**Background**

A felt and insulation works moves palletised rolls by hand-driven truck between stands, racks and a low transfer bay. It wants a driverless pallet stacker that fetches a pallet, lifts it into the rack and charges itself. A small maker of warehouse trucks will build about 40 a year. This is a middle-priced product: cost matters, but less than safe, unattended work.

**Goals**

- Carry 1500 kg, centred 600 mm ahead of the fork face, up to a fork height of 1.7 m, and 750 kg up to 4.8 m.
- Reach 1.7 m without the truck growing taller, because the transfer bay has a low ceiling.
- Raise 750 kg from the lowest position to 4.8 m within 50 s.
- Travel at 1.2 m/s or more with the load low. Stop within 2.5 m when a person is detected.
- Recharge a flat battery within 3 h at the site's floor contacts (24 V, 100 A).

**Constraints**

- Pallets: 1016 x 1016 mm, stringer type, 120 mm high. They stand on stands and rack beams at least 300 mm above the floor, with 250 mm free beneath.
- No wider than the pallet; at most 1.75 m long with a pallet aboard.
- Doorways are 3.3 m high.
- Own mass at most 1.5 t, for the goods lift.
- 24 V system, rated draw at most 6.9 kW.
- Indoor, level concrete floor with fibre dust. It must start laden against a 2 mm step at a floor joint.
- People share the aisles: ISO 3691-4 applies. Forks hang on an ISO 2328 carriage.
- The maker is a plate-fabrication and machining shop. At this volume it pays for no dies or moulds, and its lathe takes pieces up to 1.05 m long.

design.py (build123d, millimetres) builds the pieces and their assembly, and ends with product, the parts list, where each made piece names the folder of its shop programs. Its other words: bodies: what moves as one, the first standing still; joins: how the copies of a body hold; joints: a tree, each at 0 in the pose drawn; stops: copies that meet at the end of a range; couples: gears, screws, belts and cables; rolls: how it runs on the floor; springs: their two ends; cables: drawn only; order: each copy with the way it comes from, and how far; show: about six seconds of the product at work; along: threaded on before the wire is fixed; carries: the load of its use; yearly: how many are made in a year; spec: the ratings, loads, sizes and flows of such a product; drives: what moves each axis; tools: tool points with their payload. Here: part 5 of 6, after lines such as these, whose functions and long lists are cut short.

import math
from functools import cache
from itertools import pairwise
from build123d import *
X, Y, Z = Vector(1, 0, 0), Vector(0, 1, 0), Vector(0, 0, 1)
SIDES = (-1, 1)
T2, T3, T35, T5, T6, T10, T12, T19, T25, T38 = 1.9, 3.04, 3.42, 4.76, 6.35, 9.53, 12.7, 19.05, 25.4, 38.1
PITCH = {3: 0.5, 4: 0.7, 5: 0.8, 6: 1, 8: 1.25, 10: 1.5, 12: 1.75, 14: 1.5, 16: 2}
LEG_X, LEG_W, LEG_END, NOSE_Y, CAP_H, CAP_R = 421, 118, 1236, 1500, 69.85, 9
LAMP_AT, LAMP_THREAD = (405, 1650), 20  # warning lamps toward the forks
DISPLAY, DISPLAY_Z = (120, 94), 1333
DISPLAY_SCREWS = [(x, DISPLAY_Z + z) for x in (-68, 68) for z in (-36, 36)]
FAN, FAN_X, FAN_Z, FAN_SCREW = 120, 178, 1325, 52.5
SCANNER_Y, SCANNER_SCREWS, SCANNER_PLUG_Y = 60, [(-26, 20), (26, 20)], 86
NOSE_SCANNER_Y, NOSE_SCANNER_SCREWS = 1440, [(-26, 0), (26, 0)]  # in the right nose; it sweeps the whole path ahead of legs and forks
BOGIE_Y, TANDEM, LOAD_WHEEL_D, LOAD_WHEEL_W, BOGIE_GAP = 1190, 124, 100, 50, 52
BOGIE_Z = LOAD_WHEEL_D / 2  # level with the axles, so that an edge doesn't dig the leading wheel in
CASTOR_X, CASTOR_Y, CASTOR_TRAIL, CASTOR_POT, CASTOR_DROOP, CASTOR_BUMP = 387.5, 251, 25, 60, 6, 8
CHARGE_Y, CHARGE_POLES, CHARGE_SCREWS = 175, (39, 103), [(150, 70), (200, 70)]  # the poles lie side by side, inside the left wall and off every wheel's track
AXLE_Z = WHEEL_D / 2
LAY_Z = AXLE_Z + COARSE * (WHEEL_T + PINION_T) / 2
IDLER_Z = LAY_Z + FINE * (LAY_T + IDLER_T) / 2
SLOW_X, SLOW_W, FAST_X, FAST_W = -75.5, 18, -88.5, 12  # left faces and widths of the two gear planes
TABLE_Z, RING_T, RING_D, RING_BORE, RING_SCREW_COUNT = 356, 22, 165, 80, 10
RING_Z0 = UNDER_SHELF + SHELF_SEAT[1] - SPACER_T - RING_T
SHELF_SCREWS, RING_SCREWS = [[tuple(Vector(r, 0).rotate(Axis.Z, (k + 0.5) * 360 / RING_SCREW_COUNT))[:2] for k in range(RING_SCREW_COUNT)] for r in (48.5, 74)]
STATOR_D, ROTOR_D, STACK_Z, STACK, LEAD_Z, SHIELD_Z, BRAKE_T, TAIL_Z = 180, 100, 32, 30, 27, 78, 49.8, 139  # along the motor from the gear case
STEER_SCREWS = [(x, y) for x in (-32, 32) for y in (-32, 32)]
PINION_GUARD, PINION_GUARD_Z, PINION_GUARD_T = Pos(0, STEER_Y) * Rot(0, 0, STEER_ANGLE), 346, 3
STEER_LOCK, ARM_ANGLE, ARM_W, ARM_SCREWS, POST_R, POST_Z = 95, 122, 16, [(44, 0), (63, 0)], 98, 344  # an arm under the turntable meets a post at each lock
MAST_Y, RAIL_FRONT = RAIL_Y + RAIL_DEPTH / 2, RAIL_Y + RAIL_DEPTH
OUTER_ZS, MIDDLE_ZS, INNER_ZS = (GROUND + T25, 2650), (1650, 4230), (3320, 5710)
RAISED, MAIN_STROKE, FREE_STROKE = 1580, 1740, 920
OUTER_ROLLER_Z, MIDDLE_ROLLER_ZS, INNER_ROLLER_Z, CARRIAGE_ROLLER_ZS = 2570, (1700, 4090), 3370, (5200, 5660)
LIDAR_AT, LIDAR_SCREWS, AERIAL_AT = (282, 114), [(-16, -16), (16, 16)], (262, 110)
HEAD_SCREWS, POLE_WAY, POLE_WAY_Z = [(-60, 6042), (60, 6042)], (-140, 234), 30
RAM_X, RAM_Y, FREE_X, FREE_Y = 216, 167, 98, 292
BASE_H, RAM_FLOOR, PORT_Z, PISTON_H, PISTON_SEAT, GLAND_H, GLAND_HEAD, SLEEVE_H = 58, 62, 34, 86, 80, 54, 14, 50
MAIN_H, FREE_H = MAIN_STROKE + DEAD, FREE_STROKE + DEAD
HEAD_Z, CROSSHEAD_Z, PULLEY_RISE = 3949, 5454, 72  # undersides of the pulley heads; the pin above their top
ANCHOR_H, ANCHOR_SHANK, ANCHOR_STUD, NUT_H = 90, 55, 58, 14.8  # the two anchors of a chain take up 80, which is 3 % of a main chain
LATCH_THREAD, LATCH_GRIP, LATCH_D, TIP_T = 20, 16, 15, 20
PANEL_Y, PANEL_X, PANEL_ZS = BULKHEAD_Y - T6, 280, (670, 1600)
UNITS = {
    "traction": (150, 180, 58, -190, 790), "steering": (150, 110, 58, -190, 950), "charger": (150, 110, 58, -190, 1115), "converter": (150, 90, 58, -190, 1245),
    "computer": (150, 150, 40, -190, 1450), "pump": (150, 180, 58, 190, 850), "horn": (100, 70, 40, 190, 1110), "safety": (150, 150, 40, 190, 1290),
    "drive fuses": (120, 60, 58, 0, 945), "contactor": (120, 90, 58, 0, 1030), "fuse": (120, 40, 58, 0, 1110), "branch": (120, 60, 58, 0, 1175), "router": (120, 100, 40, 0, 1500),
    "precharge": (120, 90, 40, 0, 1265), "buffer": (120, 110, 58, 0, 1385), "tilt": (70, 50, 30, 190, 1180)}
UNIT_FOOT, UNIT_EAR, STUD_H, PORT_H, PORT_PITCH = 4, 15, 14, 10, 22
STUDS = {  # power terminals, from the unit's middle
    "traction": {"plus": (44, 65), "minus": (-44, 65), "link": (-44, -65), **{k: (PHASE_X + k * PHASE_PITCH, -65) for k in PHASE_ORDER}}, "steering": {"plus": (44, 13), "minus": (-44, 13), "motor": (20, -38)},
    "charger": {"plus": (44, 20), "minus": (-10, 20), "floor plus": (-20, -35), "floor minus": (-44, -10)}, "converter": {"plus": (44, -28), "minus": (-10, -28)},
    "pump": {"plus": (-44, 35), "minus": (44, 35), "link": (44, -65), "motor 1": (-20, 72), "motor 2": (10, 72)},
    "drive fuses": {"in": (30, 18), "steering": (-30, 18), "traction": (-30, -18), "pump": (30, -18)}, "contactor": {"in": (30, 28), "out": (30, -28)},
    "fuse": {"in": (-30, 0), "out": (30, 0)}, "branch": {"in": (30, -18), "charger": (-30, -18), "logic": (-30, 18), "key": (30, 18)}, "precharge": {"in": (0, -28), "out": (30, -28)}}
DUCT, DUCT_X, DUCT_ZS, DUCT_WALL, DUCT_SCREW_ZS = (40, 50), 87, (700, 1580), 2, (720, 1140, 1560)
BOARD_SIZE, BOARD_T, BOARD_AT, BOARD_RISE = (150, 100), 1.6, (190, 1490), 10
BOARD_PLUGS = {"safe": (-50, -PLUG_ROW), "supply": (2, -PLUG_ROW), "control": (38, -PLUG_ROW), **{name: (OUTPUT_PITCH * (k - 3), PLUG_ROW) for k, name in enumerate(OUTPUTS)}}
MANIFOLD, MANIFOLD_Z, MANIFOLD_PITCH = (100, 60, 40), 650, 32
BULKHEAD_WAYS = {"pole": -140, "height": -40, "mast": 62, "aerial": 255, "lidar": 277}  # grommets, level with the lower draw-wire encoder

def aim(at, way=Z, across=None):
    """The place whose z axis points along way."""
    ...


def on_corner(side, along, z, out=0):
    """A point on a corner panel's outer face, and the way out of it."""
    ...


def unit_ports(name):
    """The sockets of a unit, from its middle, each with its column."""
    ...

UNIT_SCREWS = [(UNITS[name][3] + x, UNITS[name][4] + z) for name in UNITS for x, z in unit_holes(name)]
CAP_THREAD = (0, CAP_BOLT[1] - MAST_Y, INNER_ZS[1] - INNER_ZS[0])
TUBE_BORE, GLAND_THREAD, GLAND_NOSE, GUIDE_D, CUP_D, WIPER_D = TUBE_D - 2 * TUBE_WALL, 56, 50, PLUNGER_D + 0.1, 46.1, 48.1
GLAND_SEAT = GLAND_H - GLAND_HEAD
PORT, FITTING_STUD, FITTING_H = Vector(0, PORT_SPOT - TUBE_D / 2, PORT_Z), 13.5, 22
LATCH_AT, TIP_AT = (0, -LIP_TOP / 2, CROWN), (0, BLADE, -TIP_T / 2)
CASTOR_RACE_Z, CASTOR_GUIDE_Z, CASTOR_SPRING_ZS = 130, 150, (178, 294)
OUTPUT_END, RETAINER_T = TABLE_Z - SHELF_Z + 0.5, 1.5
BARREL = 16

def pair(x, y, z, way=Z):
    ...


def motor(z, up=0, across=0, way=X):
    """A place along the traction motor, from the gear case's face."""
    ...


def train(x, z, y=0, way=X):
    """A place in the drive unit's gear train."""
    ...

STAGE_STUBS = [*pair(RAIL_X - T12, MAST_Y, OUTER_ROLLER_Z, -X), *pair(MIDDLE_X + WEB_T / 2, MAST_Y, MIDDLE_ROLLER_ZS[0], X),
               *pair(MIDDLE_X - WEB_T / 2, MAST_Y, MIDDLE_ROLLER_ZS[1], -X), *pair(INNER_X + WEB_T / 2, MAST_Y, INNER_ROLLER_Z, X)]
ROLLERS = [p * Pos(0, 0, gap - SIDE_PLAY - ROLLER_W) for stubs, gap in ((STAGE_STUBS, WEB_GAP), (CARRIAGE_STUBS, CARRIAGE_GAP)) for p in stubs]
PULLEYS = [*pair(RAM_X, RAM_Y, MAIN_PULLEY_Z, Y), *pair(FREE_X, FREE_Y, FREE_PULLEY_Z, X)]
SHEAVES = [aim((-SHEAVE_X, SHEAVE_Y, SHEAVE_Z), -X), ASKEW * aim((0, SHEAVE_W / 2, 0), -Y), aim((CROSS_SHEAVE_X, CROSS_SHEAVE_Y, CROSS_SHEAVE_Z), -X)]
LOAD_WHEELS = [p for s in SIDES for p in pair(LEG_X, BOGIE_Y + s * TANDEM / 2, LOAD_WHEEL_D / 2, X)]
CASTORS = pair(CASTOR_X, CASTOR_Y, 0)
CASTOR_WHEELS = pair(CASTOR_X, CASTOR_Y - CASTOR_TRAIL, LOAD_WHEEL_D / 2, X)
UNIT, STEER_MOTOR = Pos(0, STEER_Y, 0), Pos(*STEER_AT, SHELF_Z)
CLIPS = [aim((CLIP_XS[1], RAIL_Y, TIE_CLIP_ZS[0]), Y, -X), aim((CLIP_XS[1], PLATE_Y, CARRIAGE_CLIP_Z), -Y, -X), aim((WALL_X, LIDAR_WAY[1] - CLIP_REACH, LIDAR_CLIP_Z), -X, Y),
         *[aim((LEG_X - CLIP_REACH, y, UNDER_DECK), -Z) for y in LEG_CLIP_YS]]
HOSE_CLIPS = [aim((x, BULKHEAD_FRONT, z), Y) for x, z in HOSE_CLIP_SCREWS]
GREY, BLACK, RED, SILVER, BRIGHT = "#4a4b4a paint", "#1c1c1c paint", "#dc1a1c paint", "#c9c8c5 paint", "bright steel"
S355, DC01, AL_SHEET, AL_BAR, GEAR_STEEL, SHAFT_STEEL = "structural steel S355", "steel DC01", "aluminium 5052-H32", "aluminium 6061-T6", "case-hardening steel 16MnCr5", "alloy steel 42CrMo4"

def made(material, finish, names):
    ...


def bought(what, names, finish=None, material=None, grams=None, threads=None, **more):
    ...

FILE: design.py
def threads(d, starts, way, depth, male=False, pitch=None):
    return [{"male": male, "d": d, "pitch": pitch or PITCH[d], "from": list(at), "to": list(Vector(at) + way * depth)} for at in starts]


ORIGIN = [(0, 0, 0)]
PANEL_THREAD = threads(22, ORIGIN, -Z, BARREL, True, 1.5)
POWER_PACK = "hydraulic power pack 24 V 3 kW, 200 bar, up to 10 l/min, 12 l tank, filter, check, relief and proportional lowering valves"
CASTOR = "sprung swivel castor 100 x 50 polyurethane, 500 kg, 14 travel; compression spring of wire 8, outer 48, 10 coils, free length 140, 63 N/mm, 1.5 kN on a level floor"
LOAD_WHEEL, MAST_PROFILE = "polyurethane load wheel 100 x 50, bore 20, two ball bearings, 600 kg", "hot-rolled I mast profile 101.6 x 50.8 in 25MnV, 15.9 kg/m, straightened, sawn and drilled, {} long"
TRACTION, STEERING = "frameless motor 180 x 30, 24 V 1.5 kW, 8 N m to 1800 rpm, 2800 rpm at most", "planetary gear motor 80 mm, 24 V 400 W, 50:1, 40 N m, with holding brake"
MAST_ROLLER, SLEWING, BRAKE = "mast guide bearing 35 x 75.5 x 22, sealed", "bolted crossed roller bearing 80 x 165 x 22, sealed, static 50.9 kN", "two-step spring-applied brake size 08, 4 + 8 N m, two coils of 24 V 12 W, bore 19"
WHEEL_BEARING = "sealed spherical roller bearing BS2-2205-2RS, 25 x 52 x 23, 49 kN"
SPEED_ENCODER, ANGLE_ENCODER = "safety-rated magnetic encoder ring and reader 32, bore 12, two channels", "safety-rated magnetic encoder ring and reader 81, bore 60, absolute"
PIECES = {
    **made(S355, GREY, "Tower wall, Cross member, Drive shelf, Steering post, Bulkhead, Ram steady, Rear apron, Leg deck, Leg bulkhead, Leg inner plate, Leg outer plate, Tower front, Pillar, Tower shelf, Door post, Kick plate, Bogie link"),
    **made("mild steel S235", GREY, "Nose cap, Rear band"),
    **made(DC01, "#2e2e2e paint", "Corner panel left, Corner panel right"),
    **made(DC01, GREY, "Door, Leg band, Bay roof"), **made(DC01, "#3a3a39 paint", "Skirt"), **made(DC01, "#8e8e8c paint", "Top cover"),
    **made(DC01, RED, "Upper panel, Lower panel, Rear trim, Front trim, Scanner liner, Apron liner"),
    **made(AL_SHEET, "aluminium", "Stop plate, Control plate, Controller plate"), **made(AL_SHEET, "#3a3a3a paint", "Gear cover"),
    **made(S355, "zinc steel", "Nose cheek, Steering arm"), **made(DC01, "zinc steel", "Mast shim, Encoder plate"),
    **made(AL_BAR, "aluminium", "Corner guard, Nose block, Rotor hub"), **made(AL_BAR, "#3a3a3a paint", "Motor housing, Motor shield, Gear case, Fork cheek, Bearing carrier"),
    **made("PA12", SILVER, "Scanner hood left, Scanner hood right, Light bezel left, Light bezel right"), **made("PA12", "black plastic", "Pinion guard"),
    **made("phosphor bronze", "bronze", "Bogie bush, Idler spacer"), **made("acetal (POM)", "black plastic", "Sheave"), **made("cast iron", "cast iron", "Ram piston, Free lift piston"), **made("cast iron", BLACK, "Ram gland"),
    **made(SHAFT_STEEL, BRIGHT, "Bogie pin, Load axle, Motor shaft, Wheel shaft, Turntable"),
    **made(GEAR_STEEL, BRIGHT, "Motor pinion, Lay gear, Lay pinion, Idler gear, Wheel gear, Steering pinion, Pulley pin"),
    **made("steel C45", "blackened steel", "Cable sleeve, Wheel spacer, Ring spacer, Chain pulley"),
    **made("hardened shaft steel", "#262628 chrome", "Main plunger, Free lift plunger"),
    **made(S355, "#303030 paint", "Outer rail, Outer top tie, Outer mid tie, Tie gusset, Tie apron"),
    **made(S355, BLACK, "Middle top tie, Middle foot tie, Head block, Pulley cheek, Sheave hanger, "
           "Carriage stop, Inner foot plate, Inner lower tie, Inner tie, Inner top tie, Inner chain lug, Barrel lug, Stage stub, Carriage stub, Pole foot, Pole, Pole head, Ram base, Main barrel, "
           "Free lift barrel, Ram sleeve, Crosshead, Sheave post, Fork plate, Anchor tie, Sensor bracket, Roller plate, Carriage chain lug, Backrest, Backrest bracket"),
    **made("FR4", "green", "Output board"),
    **made(S355, GREY, "Heel plate, Scan wall, Scan ledge, Stage stop"), **made(S355, "#303030 paint", "Tie rib"), **made(S355, BLACK, "Hose hanger"), **made(DC01, RED, "Groove trim"), **made(AL_SHEET, "aluminium", "Type plate"),
    **made("mild steel S235", "zinc steel", "Ram strap"), **made(DC01, "zinc steel", "Bearing retainer"), **made("acetal (POM)", "black plastic", "Hose sheave, Carriage sheave"),
    **made("mild steel S235", "zinc steel", "Free lift strap"),
    **bought(MAST_PROFILE.format(MIDDLE_ZS[1] - MIDDLE_ZS[0]), "Middle rail", BLACK, "steel", 40900),
    **bought(MAST_PROFILE.format(INNER_ZS[1] - INNER_ZS[0]), "Inner rail", BLACK, "steel", 37900, threads(8, [CAP_THREAD], -Z, 19)),
    **bought("forged fork 40 x 100 x 1050 with hooks to ISO 2328 class 2A, 1000 kg at 600, quenched, tempered and proof-loaded, drilled for a tip sensor", "Fork", "#b9b6b0 paint", "steel", 47200,
             threads(LATCH_THREAD, [LATCH_AT], -Z, LATCH_GRIP + 2, pitch=1.5) + threads(8, [TIP_AT], -Y, 32, pitch=1)),
    **bought("fork latch M20 x 1.5 with a spring pin of 15", "Fork latch", "zinc steel", "steel", 130, threads(LATCH_THREAD, ORIGIN, -Z, LATCH_GRIP, True, 1.5)),
    **bought("ISO7380 M5x10", "Red panel screw, Trim screw", RED), **bought("ISO7380 M3x8", "Display screw", RED), **bought("ISO7380 M4x12", "Fan screw", RED), **bought("ISO7380 M8x16", "Bogie pin screw", RED),
    **bought("ISO7380 M5x10", "Top cover screw"), **bought("ISO7380 M5x12", "Skirt screw, Pole camera screw", "blackened steel"), **bought("ISO7380 M6x8", "Door screw", "blackened steel"),
    **bought("ISO7380 M6x16", "Kick plate screw, Nose screw", "blackened steel"), **bought("ISO7380 M6x16", "Nose block screw, Gear cover screw, Pinion screw"), **bought("ISO7380 M6x20", "Collector screw"),
    **bought("ISO7380 M6x20", "Outer nose screw", "blackened steel"), **bought("ISO7380 M4x8", "Clip screw, Lead clip screw", "blackened steel"), **bought("ISO7380 M5x20", "Nose scanner screw", "blackened steel"), **bought("ISO7380 M5x8", "Duct screw"),
    **bought("ISO7380 M6x60", "Motor screw"), **bought("ISO7380 M4x25", "Light screw"), **bought("ISO7380 M3x12", "Speed reader screw"), **bought("TAPPING 4.2x13", "Hood screw"),
    **bought("ISO7380 M5x12", "Retainer screw"), **bought("ISO7380 M8x20", "Wheel screw"), **bought("ISO4762 M6x10", "Strap screw"), **bought("ISO4762 M6x12", "Free lift strap screw"),
    **bought("ISO10642 M4x16", "Shield screw"), **bought("ISO10642 M5x35", "Shelf screw"), **bought("ISO10642 M8x30", "Turntable screw"), **bought("ISO10642 M8x20", "Steering arm screw"),
    **bought("ISO4762 M3x16", "Board screw"), **bought("ISO4762 M3x25", "Angle reader screw"), **bought("ISO4762 M5x10", "Unit screw, Encoder screw, Cleat screw"), **bought("ISO4762 M5x12", "Pallet camera screw, Mast unit screw, Controller plate screw"),
    **bought("ISO4762 M5x20", "Scanner screw"), **bought("ISO4762 M5x45", "Lidar screw"), **bought("ISO4762 M5x65", "Brake screw"), **bought("ISO4762 M4x12", "Pinion guard screw"),
    **bought("ISO4762 M6x25", "Pole screw, Carriage stop screw"), **bought("ISO4762 M6x20", "Steering motor screw"), **bought("ISO4762 M5x25", "Ring screw"), **bought("ISO4762 M6x35", "Cheek screw"),
    **bought("ISO4762 M6x45", "Manifold screw"), **bought("ISO4762 M8x12", "Battery screw, Power pack screw"), **bought("ISO4762 M8x25", "Guard screw, Carriage stop bolt"), **bought("ISO4762 M8x45", "Carrier screw"),
    **bought("ISO4762 M10x20", "Castor screw"), **bought("ISO4762 M10x25", "Backrest screw"),
    **bought("ISO4762 M10x40", "Ram screw"), **bought("ISO4762 M12x35", "Piston screw"), **bought("ISO4762 M12x40", "Plunger screw"),
    **bought("ISO4017 M12x25", "Mast bolt"), **bought("ISO4032 M16", "Anchor nut"), **bought("ORING 46x2", "Gland O-ring"),
    **bought("wedge-lock washer pair M12, 13 x 19.5 x 2", "Mast washer", "zinc steel", "hardened steel", 2.5), **bought("large washer 6.4 x 25 x 1.5", "Pinion washer", "zinc steel", "steel", 5.4),
    **bought("shim washer DIN 988, 35 x 45 x 1", "Roller shim", BRIGHT, "steel", 5), **bought("bonded sealing washer M14, 14.7 x 22 x 1.5", "Port seal", "zinc steel", "steel", 2),
    **bought("BEARING 6004", "Motor bearing inner, Motor bearing outer"), **bought(WHEEL_BEARING, "Wheel bearing inner", BRIGHT, "bearing steel", 140), **bought(WHEEL_BEARING, "Wheel bearing outer", BRIGHT, "bearing steel", 120),
    **bought("shaft end washer 8.4 x 32 x 3", "Wheel washer", "zinc steel", "steel", 17),
    **bought("slotted spring pin ISO 8752 8 x 50, heavy duty", "Chain keeper", "blackened steel", "spring steel", 11), **bought("copper sealing washer DIN 7603 A 6 x 10 x 1", "Vent washer", "copper", "copper", 0.4),
    **bought("shoulder screw 12 x 30, M10, ISO 7379, 12.9", "Sheave screw", "blackened steel", "steel", 50, threads(10, ORIGIN, -Z, 16, True)),
    **bought("shaft circlip DIN 471 20 x 1.2, groove 19 x 1.3", "Axle circlip, Pulley circlip", "blackened steel", "spring steel", 1.3),
    **bought("parallel key DIN 6885 A 8 x 7 x 25", "Rotor key", BRIGHT, "steel", 10), **bought("parallel key DIN 6885 A 8 x 7 x 50", "Wheel key", BRIGHT, "steel", 21), **bought("parallel key DIN 6885 A 6 x 6 x 16", "Gear key", BRIGHT, "steel", 4),
    **bought("parallel key DIN 6885 A 6 x 6 x 18", "Brake key", BRIGHT, "steel", 5), **bought("hardened and ground pin 12 h6 x 47", "Gear pin", BRIGHT, "hardened steel", 41),
    **bought("hardened dowel pin ISO 8734 6 x 24", "Carrier dowel", BRIGHT, "hardened steel", 5), **bought("hardened dowel pin ISO 8734 6 x 16", "Case dowel", BRIGHT, "hardened steel", 3.5),
    **bought("hardened dowel pin ISO 8734 5 x 16", "Shield dowel", BRIGHT, "hardened steel", 2.4),
    **bought("drawn cup needle bearing HK1212, 12 x 18 x 12", "Gear needle cup", BRIGHT, "hardened steel", 9), **bought("drawn cup needle bearing HK2030, 20 x 26 x 30", "Pulley needle cup", BRIGHT, "hardened steel", 35),
    **bought("radial shaft seal 20 x 30 x 5", "Shaft seal", "black rubber", "rubber NBR", 3), **bought("hydraulic rod seal 38.1 x 46.1 x 6, polyurethane u-cup, 400 bar", "Rod seal", "blue plastic", "TPU", 3),
    **bought("hydraulic piston seal 44.45 x 36.45 x 6, polyurethane u-cup, 400 bar", "Piston seal", "blue plastic", "TPU", 3), **bought("copper sealing washer DIN 7603 A 12 x 18 x 1.5", "Sealing washer", "copper", "copper", 2),
    **bought("sintered breather vent M6", "Breather", "brass", "brass", 4, threads(6, ORIGIN, -Z, 6, True)),
    **bought("bleed screw M6 for a copper washer, 350 bar", "Bleed screw", "blackened steel", "steel", 4, threads(6, ORIGIN, -Z, 6, True)),
    **bought("rod wiper seal 38.1 x 48.1 x 6, polyurethane", "Wiper", "blue plastic", "TPU", 4), **bought("aluminium spacer 6 x 3.2 x 10", "Board spacer", "aluminium", "aluminium", 0.5),
    **bought("hydraulic fitting M14 x 1.5 with hose-burst valve, 350 bar", "Ram fitting", "zinc steel", "steel", 45, threads(14, ORIGIN, -Z, FITTING_STUD, True)),
    **bought("adjustable hydraulic stud elbow M14 x 1.5 for 12 tube, with hose-burst valve, 350 bar", "Ram elbow", "zinc steel", "steel", 80, threads(14, ORIGIN, -Z, FITTING_STUD, True)),
    **bought("adjustable hydraulic stud run tee M14 x 1.5 for 12 tube, with hose-burst valve, 350 bar", "Ram tee", "zinc steel", "steel", 90, threads(14, ORIGIN, -Z, FITTING_STUD, True)),
    **bought("rubber grommet for an 8.5 hole, bore 4", "Small grommet", "black rubber", "rubber NBR", 0.5), **bought("rubber grommet for a 12 hole, bore 6", "Grommet", "black rubber", "rubber NBR", 1),
    **bought("rubber grommet for a 12 hole in a thin wall, bore 6", "Pole grommet", "black rubber", "rubber NBR", 0.8), **bought("rubber grommet for a 36 hole, bore 28", "Leg grommet", "black rubber", "rubber NBR", 9),
    **bought("rubber grommet for a 60 hole, bore 54", "Wall grommet", "black rubber", "rubber NBR", 11), **bought("rubber cable bush for a 12 hole, bore 10", "Lead seal", "black rubber", "rubber NBR", 0.5),
    **bought("nylon P-clip for 6 mm cable", "Cable clip", "black plastic", "PA6", 1), **bought("nylon P-clip for 17 mm hose", "Hose clip", "black plastic", "PA6", 3), **bought("rubber grommet for a 36 hole, bore 28", "Hose grommet", "black rubber", "rubber NBR", 8),
    **bought("nylon P-clip for 4 mm cable", "Lead clip", "black plastic", "PA6", 1), **bought("cable clamp DIN 3015-1, 4", "Cable clamp", "black plastic", "polypropylene", 40),
    **bought("stand-off cleat for three cables of 10", "Cable cleat", "black plastic", "PA6", 130),
    **bought("twin hose clamp DIN 3015-3, 17 and 6", "Hose clamp", "black plastic", "polypropylene", 35), **bought("ISO7380 M6x35", "Hose clamp screw", "blackened steel"),
    **bought("hydraulic manifold with four hose adapters and a gauge port, 350 bar", "Manifold", "zinc steel", "steel", 1700, threads(14, [(MANIFOLD_PITCH, MANIFOLD[1] / 2, MANIFOLD[2] / 2)], -Y, 15)),
    **bought("safety-rated two-channel pressure transducer 0 to 250 bar, M14 x 1.5, 24 V, IP67", "Pressure transducer", "stainless steel", "stainless steel", 110, threads(14, ORIGIN, -Z, 12, True)),
    **bought("leaf chain anchor bolt M16 for BL534, with pin", "Chain anchor", "blackened steel", "steel", 260, threads(16, [(0, 0, ANCHOR_SHANK)], -Z, ANCHOR_STUD + ANCHOR_SHANK, True)),
    **bought(MAST_ROLLER, "Mast roller inner", BRIGHT, "bearing steel", 150), **bought(MAST_ROLLER, "Mast roller", BRIGHT, "bearing steel", 390),
    **bought(LOAD_WHEEL, "Load wheel", "#383838 plastic", "polyurethane on steel", 1350), **bought(LOAD_WHEEL, "Load wheel sleeve", BRIGHT, "steel", 130),
    **bought(CASTOR, "Castor head", "zinc steel", "steel", 2700), **bought(CASTOR, "Castor spring", "blackened steel", "spring steel", 590), **bought(CASTOR, "Castor slide", "zinc steel", "steel", 700),
    **bought(CASTOR, "Castor fork", "zinc steel", "steel", 1750), **bought(CASTOR, "Castor wheel", "#383838 plastic", "polyurethane on steel", 1350),
    **bought("polyurethane drive wheel 140 x 100, dished cast-iron hub 80 long, bore 30 with keyway, 1200 kg", "Drive wheel", "#383838 plastic", "polyurethane on cast iron", 5800),
    **bought(TRACTION, "Traction stator", "copper", "electrical steel and copper", 4300), **bought(TRACTION, "Traction rotor", BRIGHT, "steel and magnets", 780),
    **bought(BRAKE, "Brake", "blackened steel", "steel", 1700), **bought(BRAKE, "Brake disc", BRIGHT, "steel", 180),
    **bought(SPEED_ENCODER, "Speed ring", BRIGHT, "steel", 35), **bought(SPEED_ENCODER, "Speed reader", "black plastic", "plastic", 15),
    **bought(ANGLE_ENCODER, "Angle ring", BRIGHT, "steel", 190), **bought(ANGLE_ENCODER, "Angle reader", "black plastic", "plastic", 25),
    **bought(SLEWING, "Slewing ring inner", BRIGHT, "bearing steel", 1100, threads(5, [(*p, RING_T) for p in SHELF_SCREWS], -Z, RING_T)), **bought(SLEWING, "Slewing ring outer", BRIGHT, "bearing steel", 1500),
    **bought(STEERING, "Steering motor", BLACK, "steel", 4200), **bought(STEERING, "Steering output", BRIGHT, "steel", 300, threads(6, [(0, 0, OUTPUT_END)], Z, 16)),
    **bought(POWER_PACK, "Power pack", "blue paint", "steel", 31000),
    **bought("lithium iron phosphate battery module 24 V 125 Ah, left hand, with 200 A protection, thermistors, key-switched contactor and plug", "Battery left", "green paint", "steel case", 42000),
    **bought("lithium iron phosphate battery module 24 V 125 Ah, right hand, with 200 A protection, thermistors, key-switched contactor and plug", "Battery right", "green paint", "steel case", 42000),
    **bought("traction motor controller 24 V 200 A, CAN, key-switch input, safe torque off", "Traction controller", "black plastic", "aluminium and plastic", 1700),
    **bought("pump motor controller 24 V 300 A, CAN, key-switch input", "Pump controller", "black plastic", "aluminium and plastic", 1800),
    **bought("steering servo controller 24 V 50 A, CAN, key-switch input, safe torque off", "Steering controller", "black plastic", "aluminium and plastic", 650),
    **bought("isolated DC-DC converter 24 V to 24 V 300 W, short-circuit proof", "Converter", "aluminium", "aluminium", 600), **bought("safety controller 24 V 10 W, two-channel, with motion monitor, timed output and 6 A relay output", "Safety controller", "yellow plastic", "plastic", 550),
    **bought("wireless router with Ethernet switch 24 V 8 W", "Router", "blue paint", "steel", 450), **bought("charge controller 24 V 100 A, with a contactor that keeps the floor contacts dead until it is docked", "Charge controller", "aluminium", "aluminium", 750),
    **bought("fanless vehicle computer 24 V 45 W", "Vehicle computer", "aluminium", "aluminium", 1700), **bought("main contactor 24 V 400 A with mirror contacts, two in series", "Contactor", "black plastic", "plastic and copper", 1400),
    **bought("fuse holder with 300 A fuse", "Main fuse", "black plastic", "plastic and copper", 160), **bought("three-way fuse block with a 125 A, a 20 A and a 10 A fuse", "Branch fuses", "black plastic", "plastic and copper", 230),
    **bought("key-switch and precharge module 24 V, three key outputs, relay with 10 ohm 50 W resistor and link voltage monitor", "Precharge module", "aluminium", "aluminium and plastic", 350),
    **bought("capacitor buffer module 24 V 5 A, 1 kJ, with power-fail contact", "Buffer module", "aluminium", "aluminium", 600),
    **bought("safety-rated two-channel tilt sensor, two axes, 24 V 1 W, IP67", "Tilt sensor", "black plastic", "aluminium and plastic", 120),
    **bought("three-way fuse block with a 200 A, a 125 A and a 60 A fuse", "Drive fuses", "black plastic", "plastic and copper", 300), **bought("warning sounder 24 V 4 W, 95 dB", "Horn", "black plastic", "plastic", 130),
    **bought("open slotted wiring duct 40 x 50, 880 long", "Wiring duct", "grey plastic", "PVC", 300),
    **bought("floor charging collector, two poles, 24 V 100 A", "Charge collector", "copper", "plastic and copper", 1200, threads(6, [(0, y - CHARGE_Y, z) for y, z in CHARGE_SCREWS], X, 14)),
    **bought("fan 120 x 25 with finger guard, 24 V 3 W", "Fan", "black plastic", "plastic", 150, threads(4, [(i * FAN_SCREW, j * FAN_SCREW, 0) for i in SIDES for j in SIDES], Z, 25)),
    **bought("touch display 5.7 inch, 24 V 6 W", "Display", "white plastic", "glass and plastic", 420, threads(3, [(x, z - DISPLAY_Z, 0) for x, z in DISPLAY_SCREWS], -Z, 8)),
    **bought("emergency stop operator 22 mm, 40 mm head, twist release", "Stop button", "red plastic", "plastic", 35, PANEL_THREAD), **bought("service socket 22 mm with cover", "Service socket", "dark grey plastic", "plastic", 20, PANEL_THREAD),
    **bought("push button operator 22 mm, green", "Start button", "green plastic", "plastic", 18, PANEL_THREAD), **bought("push button operator 22 mm, red", "Red button", "red plastic", "plastic", 18, PANEL_THREAD),
    **bought("key switch operator 22 mm, off, manual, auto", "Mode switch", "black plastic", "plastic", 22, PANEL_THREAD),
    **bought("ring nut with two-channel contact block for 22 mm operators, 24 V 2 A", "Contact block", "black plastic", "plastic", 35, threads(22, ORIGIN, -Z, BARREL, pitch=1.5)),
    **bought("safety laser scanner 275 degrees, 24 V 7 W, IP65", "Safety scanner", "#2c2d33 plastic", "aluminium and plastic", 1150, threads(5, [(*p, 0) for p in SCANNER_SCREWS], -Z, 10)),
    **bought("safety laser scanner 275 degrees, 84 x 112, 24 V 4 W, IP65", "Nose scanner", "#2c2d33 plastic", "aluminium and plastic", 450, threads(5, [(*p, 0) for p in NOSE_SCANNER_SCREWS], -Z, 10)),
    **bought("amber LED warning lamp 50, M20 x 1.5, 24 V 2 W, IP67", "Warning lamp", "orange plastic", "plastic", 45, threads(LAMP_THREAD, ORIGIN, -Z, 16, True, 1.5)),
    **bought("photoelectric sensor M8, 24 V, IP67", "Fork tip sensor", "nickel", "brass", 10, threads(8, ORIGIN, -Z, 30, True, 1)),
    **bought("LED light strip 24 V 3 W, white, IP67", "Light strip", "white plastic", "plastic", 45),
    **bought("navigation lidar 24 V 4 W, IP67", "Navigation lidar", "black plastic", "aluminium and plastic", 250, threads(5, [(*p, 0) for p in LIDAR_SCREWS], -Z, 10)),
    **bought("wireless aerial with M6 stud", "Aerial", "grey plastic", "plastic", 30, threads(6, ORIGIN, -Z, 10, True)),
    **bought("3D camera 24 V 8 W, IP67", "Pole camera", "dark grey plastic", "aluminium", 650, threads(5, [(x, 0, 0) for x, _ in HEAD_SCREWS], Z, 10)),
    **bought("pallet-finding 3D camera 24 V 10 W, IP67", "Pallet camera", "dark grey plastic", "aluminium", 900),

    **bought("photoelectric sensor M18, 24 V, IP67", "Seating sensor", "nickel", "brass", 55, threads(18, ORIGIN, -Z, T38, True, 1)),
    **bought("safety-rated draw-wire encoder 5 m, 24 V, IP65", "Draw-wire encoder", "black plastic", "aluminium and plastic", 400), **bought("junction box with M12 sockets and Ethernet switch, IP67", "Junction box", "black plastic", "plastic", 180),
    **bought("stringer pallet 1016 x 1016", "Pallet", "pine", "pine", 14000, prop=True), **bought("roll of insulation felt 460 x 770", "Roll", "#c4c4c4 plastic", "polyester fibre", 8000, prop=True),
}
PIECES["Ram gland"]["threads"] = threads(GLAND_THREAD, [(0, 0, 22)], Z, GLAND_SEAT - 25, True, 1.5)
PIECES["Ram sleeve"]["threads"] = threads(GLAND_THREAD, [(0, 0, 31)], Z, SLEEVE_H - 31, False, 1.5)


def some(name, *numbers):
    return [f"{name}-{n}" for n in numbers]


def every(name, count=2):
    return some(name, *range(1, count + 1))


def ones(names):
    return [f"{name}-1" for name in names.split(", ")]


def twos(names):
    return [copy for name in names.split(", ") for copy in every(name)]


def ram_parts(*numbers):
    return [copy for name in ("Ram base", "Ram sleeve", "Ram gland", "Gland O-ring", "Rod seal", "Wiper", "Port seal", "Vent washer", "Ram screw") for copy in some(name, *numbers)]


def plunger_parts(*numbers):
    return [copy for name in ("Sealing washer", "Piston screw", "Plunger screw", "Pulley pin", "Pulley circlip", "Chain keeper") for copy in some(name, *numbers)]


def roller_parts(*numbers):
    return [*some("Roller shim", *numbers), *some("Mast roller inner", *numbers)]


def clips(*numbers):
    return [*some("Cable clip", *numbers), *some("Clip screw", *numbers)]


def anchors(*numbers):
    return [*some("Chain anchor", *numbers), *some("Anchor nut", *numbers, *[n + 8 for n in numbers])]


SHEAVE_COPIES = ones("Sheave, Hose sheave, Carriage sheave")
ROLLER_ON = ["frame"] * 2 + ["middle"] * 4 + ["inner"] * 2 + ["carriage"] * 4
BODIES = {
    "frame": ones("Tower wall"),
    "steering": [*ones("Motor housing, Motor shield, Traction stator, Shaft seal, Brake, Encoder plate, Speed reader, Gear case, Gear cover, Fork cheek, Bearing carrier, Idler spacer, Turntable, Cable sleeve, Slewing ring outer, Angle ring"),
                 *ones("Shield dowel, Bearing retainer, Steering arm"), *every("Retainer screw", 4), *every("Lead seal", 3), *every("Case dowel", 3), *every("Carrier dowel", 4),
                 *twos("Motor bearing outer, Wheel bearing outer, Speed reader screw, Gear pin, Steering arm screw"), *every("Carrier screw", 3), *every("Shield screw", 6), *every("Brake screw", 3), *every("Gear cover screw", 4), *every("Motor screw", 4),
                 *every("Cheek screw", 4), *every("Turntable screw", 4), *every("Ring screw", RING_SCREW_COUNT)],
    "steering pinion": ones("Steering output, Steering pinion, Pinion washer, Pinion screw"),
    "drive wheel": [*ones("Wheel shaft, Drive wheel, Wheel key, Gear key, Wheel gear, Wheel washer, Wheel screw"), *twos("Wheel bearing inner, Wheel spacer")],
    "idler": ["Idler gear-1", "Gear needle cup-3"],
    "layshaft": [*ones("Lay pinion, Lay gear"), *every("Gear needle cup")],
    "rotor": [*ones("Motor shaft, Rotor hub, Traction rotor, Rotor key, Brake key, Motor pinion, Brake disc, Speed ring"), *every("Motor bearing inner")],
    "middle": [*twos("Middle rail, Head block, Sheave screw, Main plunger, Ram piston"), *ones("Middle top tie, Middle foot tie, Sheave hanger, Hose hanger"), *every("Pulley cheek", 4),
               *some("Stage stub", 3, 4, 5, 6), *roller_parts(3, 4, 5, 6), *plunger_parts(1, 2)],
    "inner": [*twos("Inner rail, Lead clip, Lead clip screw, Inner chain lug, Barrel lug, Carriage stop, Carriage stop bolt, Carriage stop screw, Pole screw, Pole camera screw, Free lift barrel, Breather"), *every("Mast unit screw", 4),
              *every("Free lift strap"), *every("Free lift strap screw", 4),
              *ones("Inner foot plate, Inner lower tie, Anchor tie, Inner tie, Inner top tie, Pole foot, Pole, Pole head, Pole camera, Pole grommet, Grommet, Junction box, Ram elbow, Ram tee"), "Draw-wire encoder-2",
              *some("Stage stub", 7, 8), *roller_parts(7, 8), *ram_parts(3, 4), *anchors(3, 4, 5, 6), *clips(1), "Hose clamp-2", "Cable clamp-2", *some("Hose clamp screw", 5, 6, 7, 8)],
    "crosshead": [*ones("Crosshead, Sheave post"), "Sheave screw-3", *twos("Free lift plunger, Free lift piston, Piston seal"), *some("Pulley cheek", 5, 6, 7, 8), *plunger_parts(3, 4)],
    "carriage": [*ones("Fork plate, Sensor bracket, Backrest, Pallet camera, Seating sensor, Pallet"), *twos("Roller plate, Carriage chain lug, Fork, Fork latch, Fork tip sensor, Backrest bracket, Roll"), *every("Carriage stub", 4),
                 *every("Backrest screw", 4), *every("Pallet camera screw", 4), *roller_parts(9, 10, 11, 12), *anchors(7, 8), *clips(2)],
    **{f"roller {n}": some("Mast roller", n) for n in range(1, 13)},
    **{f"pulley {n}": [f"Chain pulley-{n}", f"Pulley needle cup-{n}"] for n in range(1, 5)},
    **{f"sheave {n}": [copy] for n, copy in enumerate(SHEAVE_COPIES, 1)},
    **{f"bogie {n}": [copy for name in ("Bogie link", "Bogie bush", "Load axle", "Axle circlip", "Load wheel sleeve") for copy in some(name, n, n + 2)] for n in (1, 2)},
    **{f"load wheel {n}": some("Load wheel", n) for n in range(1, 5)},
    **{f"castor slide {n}": some("Castor slide", n) for n in (1, 2)},
    **{f"castor {n}": some("Castor fork", n) for n in (1, 2)},
    **{f"castor wheel {n}": some("Castor wheel", n) for n in (1, 2)},
}


def joined(how, *pairs):
    """Joins between the copies of two lists, in turn; a shorter list repeats."""
    return [[a[k % len(a)], b[k % len(b)], how] for a, b in pairs for k in range(max(len(a), len(b)))]


WALLS, DECKS, CORNERS = every("Tower wall"), every("Leg deck"), ones("Corner panel left, Corner panel right")
LEG_ENDS, INNER_TIES = twos("Heel plate, Leg bulkhead"), ones("Inner lower tie, Anchor tie, Inner tie, Inner top tie")
BARRELS, PLUNGERS, PISTON_COPIES = twos("Main barrel, Free lift barrel"), twos("Main plunger, Free lift plunger"), twos("Ram piston, Free lift piston")
HOODS, BEZELS = ones("Scanner hood left, Scanner hood right"), ones("Light bezel left, Light bezel right")
BULKHEAD_GROMMETS = every("Grommet", len(BULKHEAD_WAYS) + 1)[1:]
JOINS = [
    # The lay gear is laser-welded before it is hardened. The ram bases have full-penetration MAG groove welds, and each ram is proof-tested at 300 bar; the other welds are MAG fillets
    *joined("weld", (ones("Cross member"), WALLS), (ones("Drive shelf"), WALLS), (ones("Bulkhead"), WALLS), (ones("Bay roof"), WALLS), (every("Steering post"), ones("Drive shelf")),
            (every("Ram steady"), WALLS), (every("Rear apron"), WALLS), (DECKS, WALLS),
            (LEG_ENDS, WALLS), (LEG_ENDS, DECKS), (every("Leg inner plate"), DECKS), (every("Leg inner plate"), every("Leg bulkhead")), (every("Leg outer plate"), DECKS),
            (every("Scan ledge", 4), every("Leg outer plate")), (every("Scan ledge", 4), every("Scan wall")), (every("Scan wall"), every("Heel plate")), (every("Stage stop"), ones("Cross member")),
            (every("Leg outer plate"), LEG_ENDS), (every("Rear band"), DECKS), (every("Leg band"), every("Leg outer plate")), (every("Nose cap"), DECKS), (every("Tower front"), WALLS), (every("Tower front"), DECKS),
            (every("Pillar"), every("Tower front")), (every("Tower shelf", 4), WALLS), (every("Tower shelf", 4), every("Tower front")), (every("Door post", 4), DECKS),
            (some("Door post", 3, 4), every("Tower front")), (CORNERS, WALLS), (CORNERS, every("Door post")),
            (ones("Outer top tie"), every("Outer rail")), (ones("Outer mid tie"), every("Outer rail")), (every("Tie gusset"), every("Outer rail")), (every("Tie gusset"), ones("Outer mid tie")), (every("Tie apron"), ones("Outer mid tie, Outer top tie")),
            (ones("Tie rib"), ones("Outer mid tie")), (every("Stage stub", 8), [*every("Outer rail"), *every("Middle rail") * 2, *every("Inner rail")]), (ones("Middle top tie"), every("Middle rail")),
            (ones("Middle foot tie"), every("Middle rail")), (every("Head block"), every("Middle rail")), (every("Pulley cheek", 4), every("Head block")), (ones("Sheave hanger, Hose hanger"), ones("Middle top tie")),
            (ones("Inner foot plate"), every("Inner rail")), *[([tie], every("Inner rail")) for tie in INNER_TIES],
            (every("Inner chain lug"), ones("Inner lower tie")), (every("Barrel lug"), ones("Anchor tie")), (ones("Pole"), ones("Pole foot, Pole head")), (BARRELS, every("Ram base", 4)), (BARRELS, every("Ram sleeve", 4)),
            (some("Pulley cheek", 5, 6, 7, 8), ones("Crosshead")), (ones("Sheave post"), ones("Crosshead")), ([*every("Roller plate"), "Sensor bracket-1"], ones("Fork plate")),
            (every("Carriage chain lug"), every("Roller plate")), (every("Carriage stub", 4), every("Roller plate")), (every("Backrest bracket"), ones("Backrest")), (ones("Lay gear"), ones("Lay pinion"))),
    # Drive wheel, brake hub and steering pinion have only a light press, and their keys carry the torque
    # The wheel gear is keyed, and pressed on dry at 150 degrees C at most, which keeps its case hard; an anvil backs the shaft's free end, and the gear shrinks tight as it cools
    *joined("press", (every("Mast roller inner", 12), [*every("Stage stub", 8), *every("Carriage stub", 4)]), (every("Pulley needle cup", 4), every("Chain pulley", 4)), (every("Bogie bush", 4), every("Bogie link", 4)), (every("Load axle", 4), every("Bogie link")),
            ([*twos("Small grommet, Leg grommet"), *ones("Grommet, Pole grommet, Hose grommet")], [*every("Rear apron"), "Leg deck-2", "Leg bulkhead-2", *ones("Pole foot, Pole"), WALLS[1]]), (every("Lead seal", 3), ones("Motor housing")),
            (BULKHEAD_GROMMETS, ones("Bulkhead")), (every("Wall grommet", 6), WALLS), (every("Chain keeper", 4), some("Pulley cheek", 1, 2, 5, 6)), (every("Chain keeper", 4), some("Pulley cheek", 3, 4, 7, 8)),
            (every("Case dowel", 3), ones("Gear case, Gear case, Fork cheek")), (ones("Shield dowel"), ones("Motor housing")),
            (every("Wiper", 4), every("Ram gland", 4)), (every("Motor bearing outer"), ones("Motor housing, Motor shield")), (ones("Shaft seal"), ones("Motor housing")),
            ([*every("Motor bearing inner"), *ones("Rotor hub, Motor pinion, Brake disc")], ones("Motor shaft")), (ones("Wheel bearing outer"), ones("Gear case")), (every("Carrier dowel", 4), ones("Fork cheek")),
            ([*every("Wheel bearing inner"), *ones("Drive wheel, Wheel gear")], ones("Wheel shaft")), (every("Gear pin"), ones("Gear case")),
            (every("Gear needle cup"), ones("Lay pinion")), (["Gear needle cup-3"], ones("Idler gear")), (ones("Steering pinion"), ones("Steering output"))),
    *joined("glue", (ones("Traction rotor, Traction stator, Speed ring, Angle ring, Cable sleeve"), ones("Rotor hub, Motor housing, Motor shaft, Cable sleeve, Turntable"))),
    # The groove trims and the type plate go on with acrylic foam tape, and the wheel's end screw and the free-lift straps' short screws go in with threadlocker
    *joined("glue", (every("Groove trim"), every("Scan wall")), (ones("Type plate"), ones("Outer mid tie")), (ones("Wheel screw"), ones("Wheel shaft")), (every("Free lift strap screw", 4), ones("Anchor tie"))),
    *joined("snap", (every("Axle circlip", 4), every("Load axle", 4)), (every("Pulley circlip", 4), every("Pulley pin", 4))),
    *joined("rests", (every("Roll"), ones("Pallet"))),
]


def joint(name, on, place, kind="hinge", moves=None, **more):
    """A joint along the z axis of a place."""
    return {"name": name, "type": kind, "on": on, "moves": moves or name, "at": [round(v, 4) for v in place.position], "axis": [round(v, 6) for v in place.z_axis.direction], **more}


def level(place):
    """The same place, with its axis along +x."""
    return aim(place.position, X)


MAIN_RANGE = [-RAISED, MAIN_STROKE - RAISED]
JOINTS = [
    joint("steering", "frame", UNIT * Pos(0, 0, RING_Z0), range=[-STEER_LOCK, STEER_LOCK]),
    joint("steering pinion", "frame", STEER_MOTOR),
    joint("traction", "steering", train(0, AXLE_Z), moves="drive wheel"),
    joint("idler", "steering", train(FAST_X, IDLER_Z)), joint("layshaft", "steering", train(SLOW_X, LAY_Z)), joint("rotor", "steering", motor(STACK_Z)),
    joint("mast lift", "frame", Pos(0, MAST_Y, OUTER_ROLLER_Z), "slide", "middle", range=MAIN_RANGE),
    joint("inner stage", "middle", Pos(0, MAST_Y, MIDDLE_ROLLER_ZS[1]), "slide", "inner", range=MAIN_RANGE),
    joint("free lift", "inner", Pos(0, FREE_Y, CROSSHEAD_Z), "slide", "crosshead", range=[-FREE_STROKE, 0]),
    joint("carriage", "inner", Pos(0, MAST_Y, CARRIAGE_ROLLER_ZS[0]), "slide", range=[-2 * FREE_STROKE, 0]),
    *[joint(f"roller {k + 1}", on, level(place)) for k, (on, place) in enumerate(zip(ROLLER_ON, ROLLERS))],
    *[joint(f"pulley {k + 1}", "middle" if k < 2 else "crosshead", place) for k, place in enumerate(PULLEYS)],
    *[joint(f"sheave {k + 1}", "middle" if k < 2 else "crosshead", place) for k, place in enumerate(SHEAVES)],
    *[joint(f"bogie {k + 1}", "frame", level(place), range=[-4, 4], holds_by="load") for k, place in enumerate(pair(LEG_X, BOGIE_Y, BOGIE_Z))],
    *[joint(f"load wheel {k + 1}", f"bogie {k % 2 + 1}", level(place)) for k, place in enumerate(LOAD_WHEELS)],
    # The castors float on their springs: each bears 1.5 kN on a level floor, 1.1 in a hollow and 2.0 on a bump, so that the drive wheel neither loses its grip nor takes their share
    *[joint(f"castor slide {k + 1}", "frame", place * Pos(0, 0, CASTOR_GUIDE_Z), "slide", range=[-CASTOR_DROOP, CASTOR_BUMP]) for k, place in enumerate(CASTORS)],
    *[joint(f"castor {k + 1}", f"castor slide {k + 1}", place * Pos(0, 0, CASTOR_RACE_Z)) for k, place in enumerate(CASTORS)],
    *[joint(f"castor wheel {k + 1}", f"castor {k + 1}", level(place)) for k, place in enumerate(CASTOR_WHEELS)],
]


# Order of assembly
def put(what, way=Z, travel=100):
    return {"put": [what] if isinstance(what, str) else what, "from": list(way), "travel": travel}


def both(names, way=X, travel=100):
    """Left and right copies, which come in turn in names, each from its own side."""
    return [put(names[k::2], Vector(s * way.X, way.Y, way.Z), travel) for k, s in enumerate(SIDES)]


def led(what, *moves):
    """A copy that comes in by several straight moves, given from its place outward."""
    return {"put": [what], "path": [list(move) for move in moves]}


def group(name, first, *steps):
    return {"group": name, "steps": [{"put": [first] if isinstance(first, str) else first}, *steps]}


def unit(names, n=1):
    """The parts of one bought unit."""
    return [f"{name}-{n}" for name in names.split(", ")]


def rollers(*numbers):
    return [put(what, ROLLERS[n - 1].z_axis.direction, 25) for n in numbers for what in (f"Roller shim-{n}", unit("Mast roller inner, Mast roller", n))]


def clip(*numbers):
    return [put(f"{name}-{n}", CLIPS[n - 1].z_axis.direction, 15) for n in numbers for name in ("Cable clip", "Clip screw")]


def anchor(n):
    return [group(f"anchor {n}", f"Chain anchor-{n}", put(f"Anchor nut-{n}", -Z, 70)), put(f"@anchor {n}", Z, 70), led(f"Anchor nut-{n + 8}", Z * -100, Y * -120) if n in (5, 6) else put(f"Anchor nut-{n + 8}", -Z, 40)]


def pulley(n):
    way = PULLEYS[n - 1].z_axis.direction
    return [group(f"pulley {n}", f"Chain pulley-{n}", put(f"Pulley needle cup-{n}", way, 35)), put(f"@pulley {n}", Z, 250), put(f"Pulley pin-{n}", -way, 56), put(f"Pulley circlip-{n}", way, 8),
            put(f"Chain keeper-{n}", -way, 56)]


def sheave(n):
    way = SHEAVES[n - 1].z_axis.direction
    return [put(SHEAVE_COPIES[n - 1], way if n < 3 else Z, 30 if n < 3 else 200), led("Sheave screw-1", way * 46.5, Y * -100) if n == 1 else put(f"Sheave screw-{n}", way, 50)]


def ram(n):
    barrel, plunger, long = BARRELS[n - 1], PLUNGERS[n - 1], MAIN_H if n < 3 else FREE_H
    seal = [put(f"Piston seal-{n - 2}", -Z, 20)] if n > 2 else []
    return [group(f"gland {n}", f"Ram gland-{n}", put(f"Rod seal-{n}", Z, 40), put(f"Wiper-{n}", Z, 15), put(f"Gland O-ring-{n}", -Z, 15)),
            group(f"plunger {n}", plunger, put(PISTON_COPIES[n - 1], -Z, 20), put(f"Sealing washer-{n}", -Z, 70), put(f"Piston screw-{n}", -Z, 110), *seal),
            group(f"ram {n}", barrel, put(f"Ram base-{n}", -Z, 20), put(f"Ram sleeve-{n}", Z, 20), put(f"@plunger {n}", Z, 400), put(f"@gland {n}", Z, long))]


def bogie(n):
    out = X * SIDES[n - 1]
    return [group(f"link {n}", f"Bogie link-{n}", put(f"Bogie bush-{n}", -out, 20)), group(f"link {n + 2}", f"Bogie link-{n + 2}", put(f"Bogie bush-{n + 2}", out, 20)),
            group(f"bogie {n}", f"@link {n}", *[put(unit("Load wheel, Load wheel sleeve", k), out, 60) for k in (n, n + 2)], put(f"@link {n + 2}", out, 30), put(some("Load axle", n, n + 2), -out, 100), put(some("Axle circlip", n, n + 2), out, 10)),
            put(f"@bogie {n}", -Z, 130), put(f"Bogie pin-{n}", -out, 130),
            group(f"nose {n}", f"Nose block-{n}", put(f"Nose cheek-{n}", -out, 20), put(f"Nose cheek-{n + 2}", out, 20), put(some("Nose block screw", n, n + 2), -out, 25), put(some("Nose block screw", n + 4, n + 6), out, 25)),
            put(f"@nose {n}", Y, 300), put(some("Nose screw", n, n + 2), -out, 25)]


def rail(stage, n, stubs):
    return group(f"{stage.lower()} rail {n}", f"{stage} rail-{n}", *[put(f"Stage stub-{k}", STAGE_STUBS[k - 1].z_axis.direction, 20) for k in stubs])


CHASSIS_STEPS = [
    {"put": ["Tower wall-1"]}, put(ones("Cross member, Drive shelf, Bulkhead"), X, 50), put("Tower wall-2", X, 50), put(["Bay roof-1", *every("Stage stop")]), put(every("Steering post"), -Z, 60), put(every("Ram steady"), Y, 300), put(every("Rear apron"), -Y, 100),
    *[group(f"leg side {n}", f"Leg outer plate-{n}", put(some("Scan ledge", n, n + 2), X * -s, 60), put(f"Scan wall-{n}", X * -s, 60)) for n, s in enumerate(SIDES, 1)],
    *both(DECKS), *both(LEG_ENDS, X, 200), put(every("Leg inner plate"), -Z, 200), *both(["@leg side 1", "@leg side 2"]), put(every("Rear band"), -Y), put(every("Nose cap"), Y, 170), *both(every("Leg band")),
    put(every("Tower front"), Y), *both(every("Tower shelf", 4), X, 200), put(every("Pillar"), Y), *both(every("Door post", 4)), put(CORNERS, -Y),
    *both(every("Wall grommet", 6), X, 15), put("Leg grommet-1", Z, 20), put("Leg grommet-2", Y, 20), put("Hose grommet-1", X, 15)]
DRIVE_STEPS = [
    group("rotor hub", "Rotor hub-1", put("Traction rotor-1", X, 40)),
    group("rotor", "Motor shaft-1", put("Rotor key-1", Z, 20), put("@rotor hub", X, 120)),
    group("shield", "Motor shield-1", put(unit("Motor bearing inner, Motor bearing outer", 2), -X, 20)),
    group("motor", "Motor housing-1", put(unit("Motor bearing inner, Motor bearing outer"), X, 90), put("Traction stator-1", X, 70), put("@rotor", X, 140), put("Shield dowel-1", X, 20), put("@shield", X, 80), put(every("Shield screw", 6), X, 25),
          put("Shaft seal-1", -X, 60), put("Motor pinion-1", -X, 20), put("Brake key-1", Z, 20), put(unit("Brake, Brake disc"), X, 70), put("Encoder plate-1", X, 20),
          put(every("Brake screw", 3), X, 75), put("Speed ring-1", X, 20), put("Speed reader-1", X, 20), put(every("Speed reader screw"), X, 25), put(every("Lead seal", 3), Z, 15)),
    group("idler", "Idler gear-1", put("Gear needle cup-3", X, 20)),
    group("layshaft", "Lay pinion-1", put("Lay gear-1", -X, 20), put("Gear needle cup-1", -X, 20), put("Gear needle cup-2", X, 20)),
    group("cheek", "Fork cheek-1", put(every("Carrier dowel"), X, 20), put(some("Carrier dowel", 3, 4), -X, 20), put("Case dowel-3", Z, 20)),
    group("turntable", "Turntable-1", put("Steering arm-1", -Z, 20), put(every("Steering arm screw"), -Z, 30)),
    group("drive unit", "Gear case-1", put(unit("Wheel bearing inner, Wheel bearing outer"), X, 30), put("Bearing retainer-1", X, 20), put(every("Retainer screw", 4), X, 20),
          put(every("Gear pin"), -X, 60), put("Case dowel-1", X, 20), put("Case dowel-2", Z, 20), put("Wheel shaft-1", X, 60), put("Wheel spacer-1", -X, 45), led("Gear key-1", Z * 8, X * -40), put("Wheel gear-1", -X, 40),
          put("Wheel key-1", Z, 20), put("Drive wheel-1", X, 150), put("Wheel spacer-2", X, 40), put(unit("Wheel bearing inner, Wheel bearing outer", 2), X, 30),  # the open case lets an anvil back the shaft
          put("@layshaft", -X, 50), put("Idler spacer-1", -X, 50), put("@idler", -X, 40), put("@motor", X, 60), put("Gear cover-1", -X, 20), put([*every("Gear cover screw", 4), *every("Motor screw", 4)], -X, 70), put("@cheek", X, 70),
          put(every("Cheek screw", 4), X, 45), put("Wheel washer-1", X, 10), put("Wheel screw-1", X, 30), put("Bearing carrier-1", X, 45), put(every("Carrier screw", 3), X, 55),
          put("@turntable", Z, 30), put(every("Turntable screw", 4), Z, 40), put("Cable sleeve-1", Z, 30), put(unit("Slewing ring inner, Slewing ring outer"), Z, 90),
          put(every("Ring screw", RING_SCREW_COUNT), Z, 40), put("Ring spacer-1", Z, 60), put("Angle ring-1", Z, 30)),
    led("@drive unit", Z * -55, Y * -300), put(every("Shelf screw", RING_SCREW_COUNT), Z, 70), put("Angle reader-1", Z, 30), put(every("Angle reader screw"), Z, 35),
    put(unit("Steering motor, Steering output"), Z, 80), *[led(f"Steering motor screw-{n}", Z * 30, X * (x / 2), Y * -200) for n, (x, _) in enumerate(STEER_SCREWS, 1)], led("Steering pinion-1", Z * -38, X * 80),
    put("Pinion washer-1", -Z, 10), put("Pinion screw-1", -Z, 20),  # the wheel is steered aside for the driver
    led("Pinion guard-1", PINION_GUARD.x_axis.direction * 55, Y * -160), put(every("Pinion guard screw"), -Z, 65)]
GEAR_STEPS = [
    put("Nose scanner-1", -Z, 200), put(every("Nose scanner screw"), Z, 30), *bogie(1), *bogie(2),
    put(every("Safety scanner"), -Z, 200), put(every("Scanner screw", 4), Z, 30), put(every("Scanner liner"), -Z, 130), put(every("Corner guard"), -Z, 80), put(every("Guard screw", 4), Y, 35),
    put("Charge collector-1", -Z, 100), put(every("Collector screw"), -X, 30), *clip(4, 5)]
CASTOR_STEPS = [*[put(unit("Castor head, Castor spring, Castor slide, Castor fork, Castor wheel", n), -Z, 310) for n in (1, 2)], put(every("Castor screw", 8), -Z, 30)]  # after the mast, whose bolts they hide
MAST_STEPS = [
    put([*BULKHEAD_GROMMETS, *every("Small grommet")], Y, 10), put(["Draw-wire encoder-1", "Manifold-1", *every("Hose clip", len(HOSE_CLIPS))], Y),
    put([*twos("Encoder screw, Manifold screw"), *every("Clip screw", len(CLIPS + HOSE_CLIPS))[len(CLIPS):]], Y, 55), put("Pressure transducer-1", Z, 20),
    *[step for n in range(1, 5) for step in ram(n)], put(["@ram 1", "@ram 2"], Y, 300), put(every("Ram screw"), -Z, 50), put(every("Ram strap"), Y), put(every("Strap screw", 4), Y, 20),
    put(twos("Port seal, Vent washer"), -Y, 10), put(twos("Ram fitting, Bleed screw"), -Y, 20), *clip(3),
    rail("Middle", 1, (3, 5)), rail("Middle", 2, (4, 6)), rail("Inner", 1, (7,)), rail("Inner", 2, (8,)),
    group("middle stage", "@middle rail 1", put("Middle foot tie-1", Y), put("@middle rail 2", -Y, 150), put(["Middle top tie-1", *every("Head block")], -Y), put(every("Pulley cheek", 4), -Y), put(ones("Sheave hanger, Hose hanger"), -Z, 60),
          *rollers(3, 4, 5, 6), *sheave(1), *sheave(2)),
    group("crosshead", "Crosshead-1", put([*some("Pulley cheek", 5, 6, 7, 8), "Sheave post-1"], Z, 30)),
    group("inner stage", "Inner foot plate-1", put(["@inner rail 1", "@inner rail 2"], Z), put(INNER_TIES, -Y), put(every("Inner chain lug"), -Y), put(every("Barrel lug"), Y, 40),
          *rollers(7, 8), *clip(1), put(every("Lead clip"), Y, 15), put(every("Lead clip screw"), Y, 15),
          put(["@ram 3", "@ram 4"], Y), put(some("Ram screw", 3, 4), -Z, 50), put([*some("Port seal", 3, 4), *some("Vent washer", 3, 4)], -Y, 10), put([*ones("Ram elbow, Ram tee"), *every("Breather")], -Y, 20),
          put(["Draw-wire encoder-2", "Junction box-1"], Y), put(every("Mast unit screw", 4), Y, 20), put("@crosshead", Z, 300), put(some("Plunger screw", 3, 4), Z, 50), *anchor(5), *anchor(6),
          put(every("Free lift strap"), Y), put(every("Free lift strap screw", 4), Y, 20),
          put(["Hose clamp-2", "Cable clamp-2"], -Y, 20), put(some("Hose clamp screw", 5, 6, 7, 8), -Y, 45)),
    group("carriage", "Fork plate-1", put([*every("Roller plate"), "Sensor bracket-1"], -Y), *both(every("Carriage chain lug"), -X, 20), *both(every("Carriage stub", 4), X, 20),
          *rollers(9, 10, 11, 12), *anchor(7), *anchor(8), put(ones("Pallet camera, Seating sensor"), -Y, 40), put(every("Pallet camera screw", 4), -Y, 20), *clip(2)),
    group("mast", "Outer rail-1", put(ones("Outer top tie, Outer mid tie"), -Y, 130), put("Outer rail-2", Y, 130), put(twos("Tie apron, Tie gusset"), -Z, 40), put("Tie rib-1", Z, 20), *both(every("Stage stub"), -X, 20),
          *rollers(1, 2), put("@middle stage", -Z, 4300), put("@inner stage", -Z, 5800), put(ones("Hose clamp, Cable clamp"), Y, 20), put(every("Hose clamp screw", 4), Y, 45)),
    put("@mast", Z, 4000), put(every("Mast shim", 4), Y, 170), *both(every("Mast washer", 8), X, 20), *both(every("Mast bolt", 8), X, 35), put(every("Plunger screw"), Z, 50), *pulley(1), *pulley(2), *[step for n in range(1, 5) for step in anchor(n)],
    put("@carriage", Z, 700), *pulley(3), *pulley(4), *sheave(3), put(every("Carriage stop")), put(twos("Carriage stop bolt, Carriage stop screw"), Z, 35),
    *both(every("Fork"), X, 150), put(every("Fork latch"), Z, 40), put(every("Fork tip sensor"), Y, 40),
    group("backrest", "Backrest-1", put(every("Backrest bracket"), -Y)), put("@backrest", Y), *both(every("Backrest screw", 4), X, 35),
    group("pole", "Pole foot-1", put("Pole-1"), put("Pole head-1", -Y), put("Grommet-1", Z, 15), put("Pole grommet-1", X, 10), put("Pole camera-1", Y), put(every("Pole camera screw"), -Y, 20)), put("@pole"), put(every("Pole screw"), Z, 35),
    put("Navigation lidar-1", -Y), put(every("Lidar screw"), Z, 55), put("Aerial-1", Z, 20), put("Type plate-1", -X, 20)]
ELECTRIC_STEPS = [
    put("Controller plate-1", -Y, 200), put(every("Controller plate screw", 6), -Y, 20),
    put([*ones("Traction controller, Pump controller, Steering controller, Converter, Safety controller, Router, Charge controller, Vehicle computer, Contactor, Main fuse, Branch fuses, Drive fuses, Horn"),
         *ones("Precharge module, Buffer module, Tilt sensor, Cable cleat"), *every("Wiring duct"), *every("Board spacer", 4)], -Y, 200),
    put("Output board-1", -Y, 200), put([*every("Unit screw", len(UNIT_SCREWS)), *every("Board screw", 4), *every("Duct screw", 6), *every("Cleat screw")], -Y, 65), put(every("Warning lamp"), Y, 25),
    *both(HOODS, Vector(1, -3, 0).normalized(), 60), *both(every("Hood screw", 4), -on_corner(1, 0, 0)[1], 20),
    *both(every("Stop plate"), on_corner(1, 0, 0)[1], 20), *both(every("Stop button"), on_corner(1, 0, 0)[1], 30), *both(every("Contact block"), -on_corner(1, 0, 0)[1], 20),
    *both(ones("Battery left, Battery right"), X, 200), put("Power pack-1", X, 200), *both(every("Battery screw", 4), X, 20), put(every("Power pack screw"), X, 20)]
COVER_STEPS = [
    put(every("Apron liner"), -Y), put(BEZELS, -Y), put(every("Light strip"), -Y, 60), put(every("Light screw", 4), -Y, 35),
    *both(twos("Groove trim, Rear trim, Front trim, Kick plate")), *both([*every("Trim screw", 6), *every("Bogie pin screw"), *every("Outer nose screw", 4), *every("Kick plate screw", 8)], X, 25),
    put("Skirt-1", -Y), put(every("Skirt screw", 4), -Y, 20),
    group("lower panel", "Lower panel-1", put("Control plate-1", -Y, 50), put([*twos("Service socket, Red button"), *ones("Start button, Mode switch")], -Y, 60), put(some("Contact block", *range(5, 11)), Y, 30)),
    group("upper panel", "Upper panel-1", put(["Display-1", *every("Fan")], Y, 40), put([*every("Display screw", 4), *every("Fan screw", 4)], -Y, 20)),
    put("@lower panel", -Y, 150), put("@upper panel", -Y), put(every("Red panel screw", 10), -Y, 20),
    *[group(f"door {n}", f"Door-{n}", put(f"Stop plate-{n + 2}", X * s, 20), put(f"Stop button-{n + 2}", X * s, 30), put(f"Contact block-{n + 2}", X * -s, 30)) for n, s in zip((1, 2), SIDES)],
    *both(["@door 1", "@door 2"]), *both(every("Door screw", 12), X, 20), led("Top cover-1", Z * 0.5, Y * -500), put(every("Top cover screw", 4), Z, 20),
    put("Pallet-1", Y, 1100), put(every("Roll"), Y, 900)]


# Cables, hoses and chains
def lead(d, *corners, finish="black rubber", radius=0):
    """Straight runs with round corners. A body's name among the corners holds for those after it."""
    body, points = "frame", []
    for corner in corners:
        if isinstance(corner, str):
            body = corner
        else:
            points.append((body, Vector(corner)))
    ways = [(b - a).normalized() for (_, a), (_, b) in pairwise(points)]
    through = [(*points[0], ways[0])]
    for (body, p), (a, b) in zip(points[1:], pairwise(ways)):
        reach = (radius or 3 * d) * math.tan(math.radians(a.get_angle(b)) / 2)
        through += [(body, p - a * reach, a), (body, p + b * reach, b)]
    through.append((*points[-1], ways[-1]))
    through = [through[0], *[b for a, b in pairwise(through) if (a[1] - b[1]).length > 0.5]]
    return {"d": d, "finish": finish, "through": [[body, [round(v, 2) for v in p], [round(v, 4) for v in way]] for body, p, way in through]}


def spot(place, point):
    return (place * Pos(*point)).position


def over(body, centre, across, radius):
    """Half a turn over a pulley."""
    return [body, *[Vector(centre) + (across * s + Z) * radius for s in SIDES]]


LINK_D, POWER_D, BRANCH_D, HEADER_H, LANE = 18, 13, 11, 10.2, 6.5
LANES = {side: [[] for _ in range(25)] for side in SIDES}  # five by five in each duct, with the heights that are taken


def stud(name, which):
    """A cable lug on a power terminal."""
    (_, _, depth, x0, z0), (x, z) = UNITS[name], STUDS[name][which]
    return Vector(x0 + x, PANEL_Y - depth - 9.5, z0 + z)


def port(name, which):
    """From a unit's socket out to a plane of its own, in front of its neighbours' leads."""
    (_, _, depth, x0, z0), (x, z, column) = UNITS[name], unit_ports(name)[which]
    y = PANEL_Y - depth - PORT_H
    return [(x0 + x, y, z0 + z), (x0 + x, y - 18 - 6 * column, z0 + z)]


def header(name, layer, pole=0):
    """The same from a plug of the output board."""
    x, z, _ = Vector(*BOARD_AT) + BOARD_PLUGS[name] + X * 2.5 * pole
    return [(x, PANEL_Y - BOARD_RISE - BOARD_T - HEADER_H, z), (x, 52 - 4 * layer, z)]


def ducted(start, side, end):
    """The corners of a lead that lies in the first free lane of the left or right duct; it goes in at the front or at an end."""
    low, high = sorted((start[-1][2], end[-1][2]))
    lane = next(k for k, taken in enumerate(LANES[side]) if all(high < a or b < low for a, b in taken))
    LANES[side][lane].append((low, high))
    x, y, mouths = side * DUCT_X + LANE * (lane % 5 - 2), PANEL_Y - 9 - LANE * (lane // 5), (DUCT_ZS[0] - 18, DUCT_ZS[1] + 30)
    into = lambda _, front, z: [(x, front, z), (x, y, z)] if DUCT_ZS[0] < z < DUCT_ZS[1] else [(x, y, mouths[z > DUCT_ZS[0]])]
    return [*start, *into(*start[-1]), *into(*end[-1])[::-1], *end[::-1]]


def harness(d, start, side, end, finish="grey rubber"):
    return lead(d, *ducted(start, side, end), finish=finish)
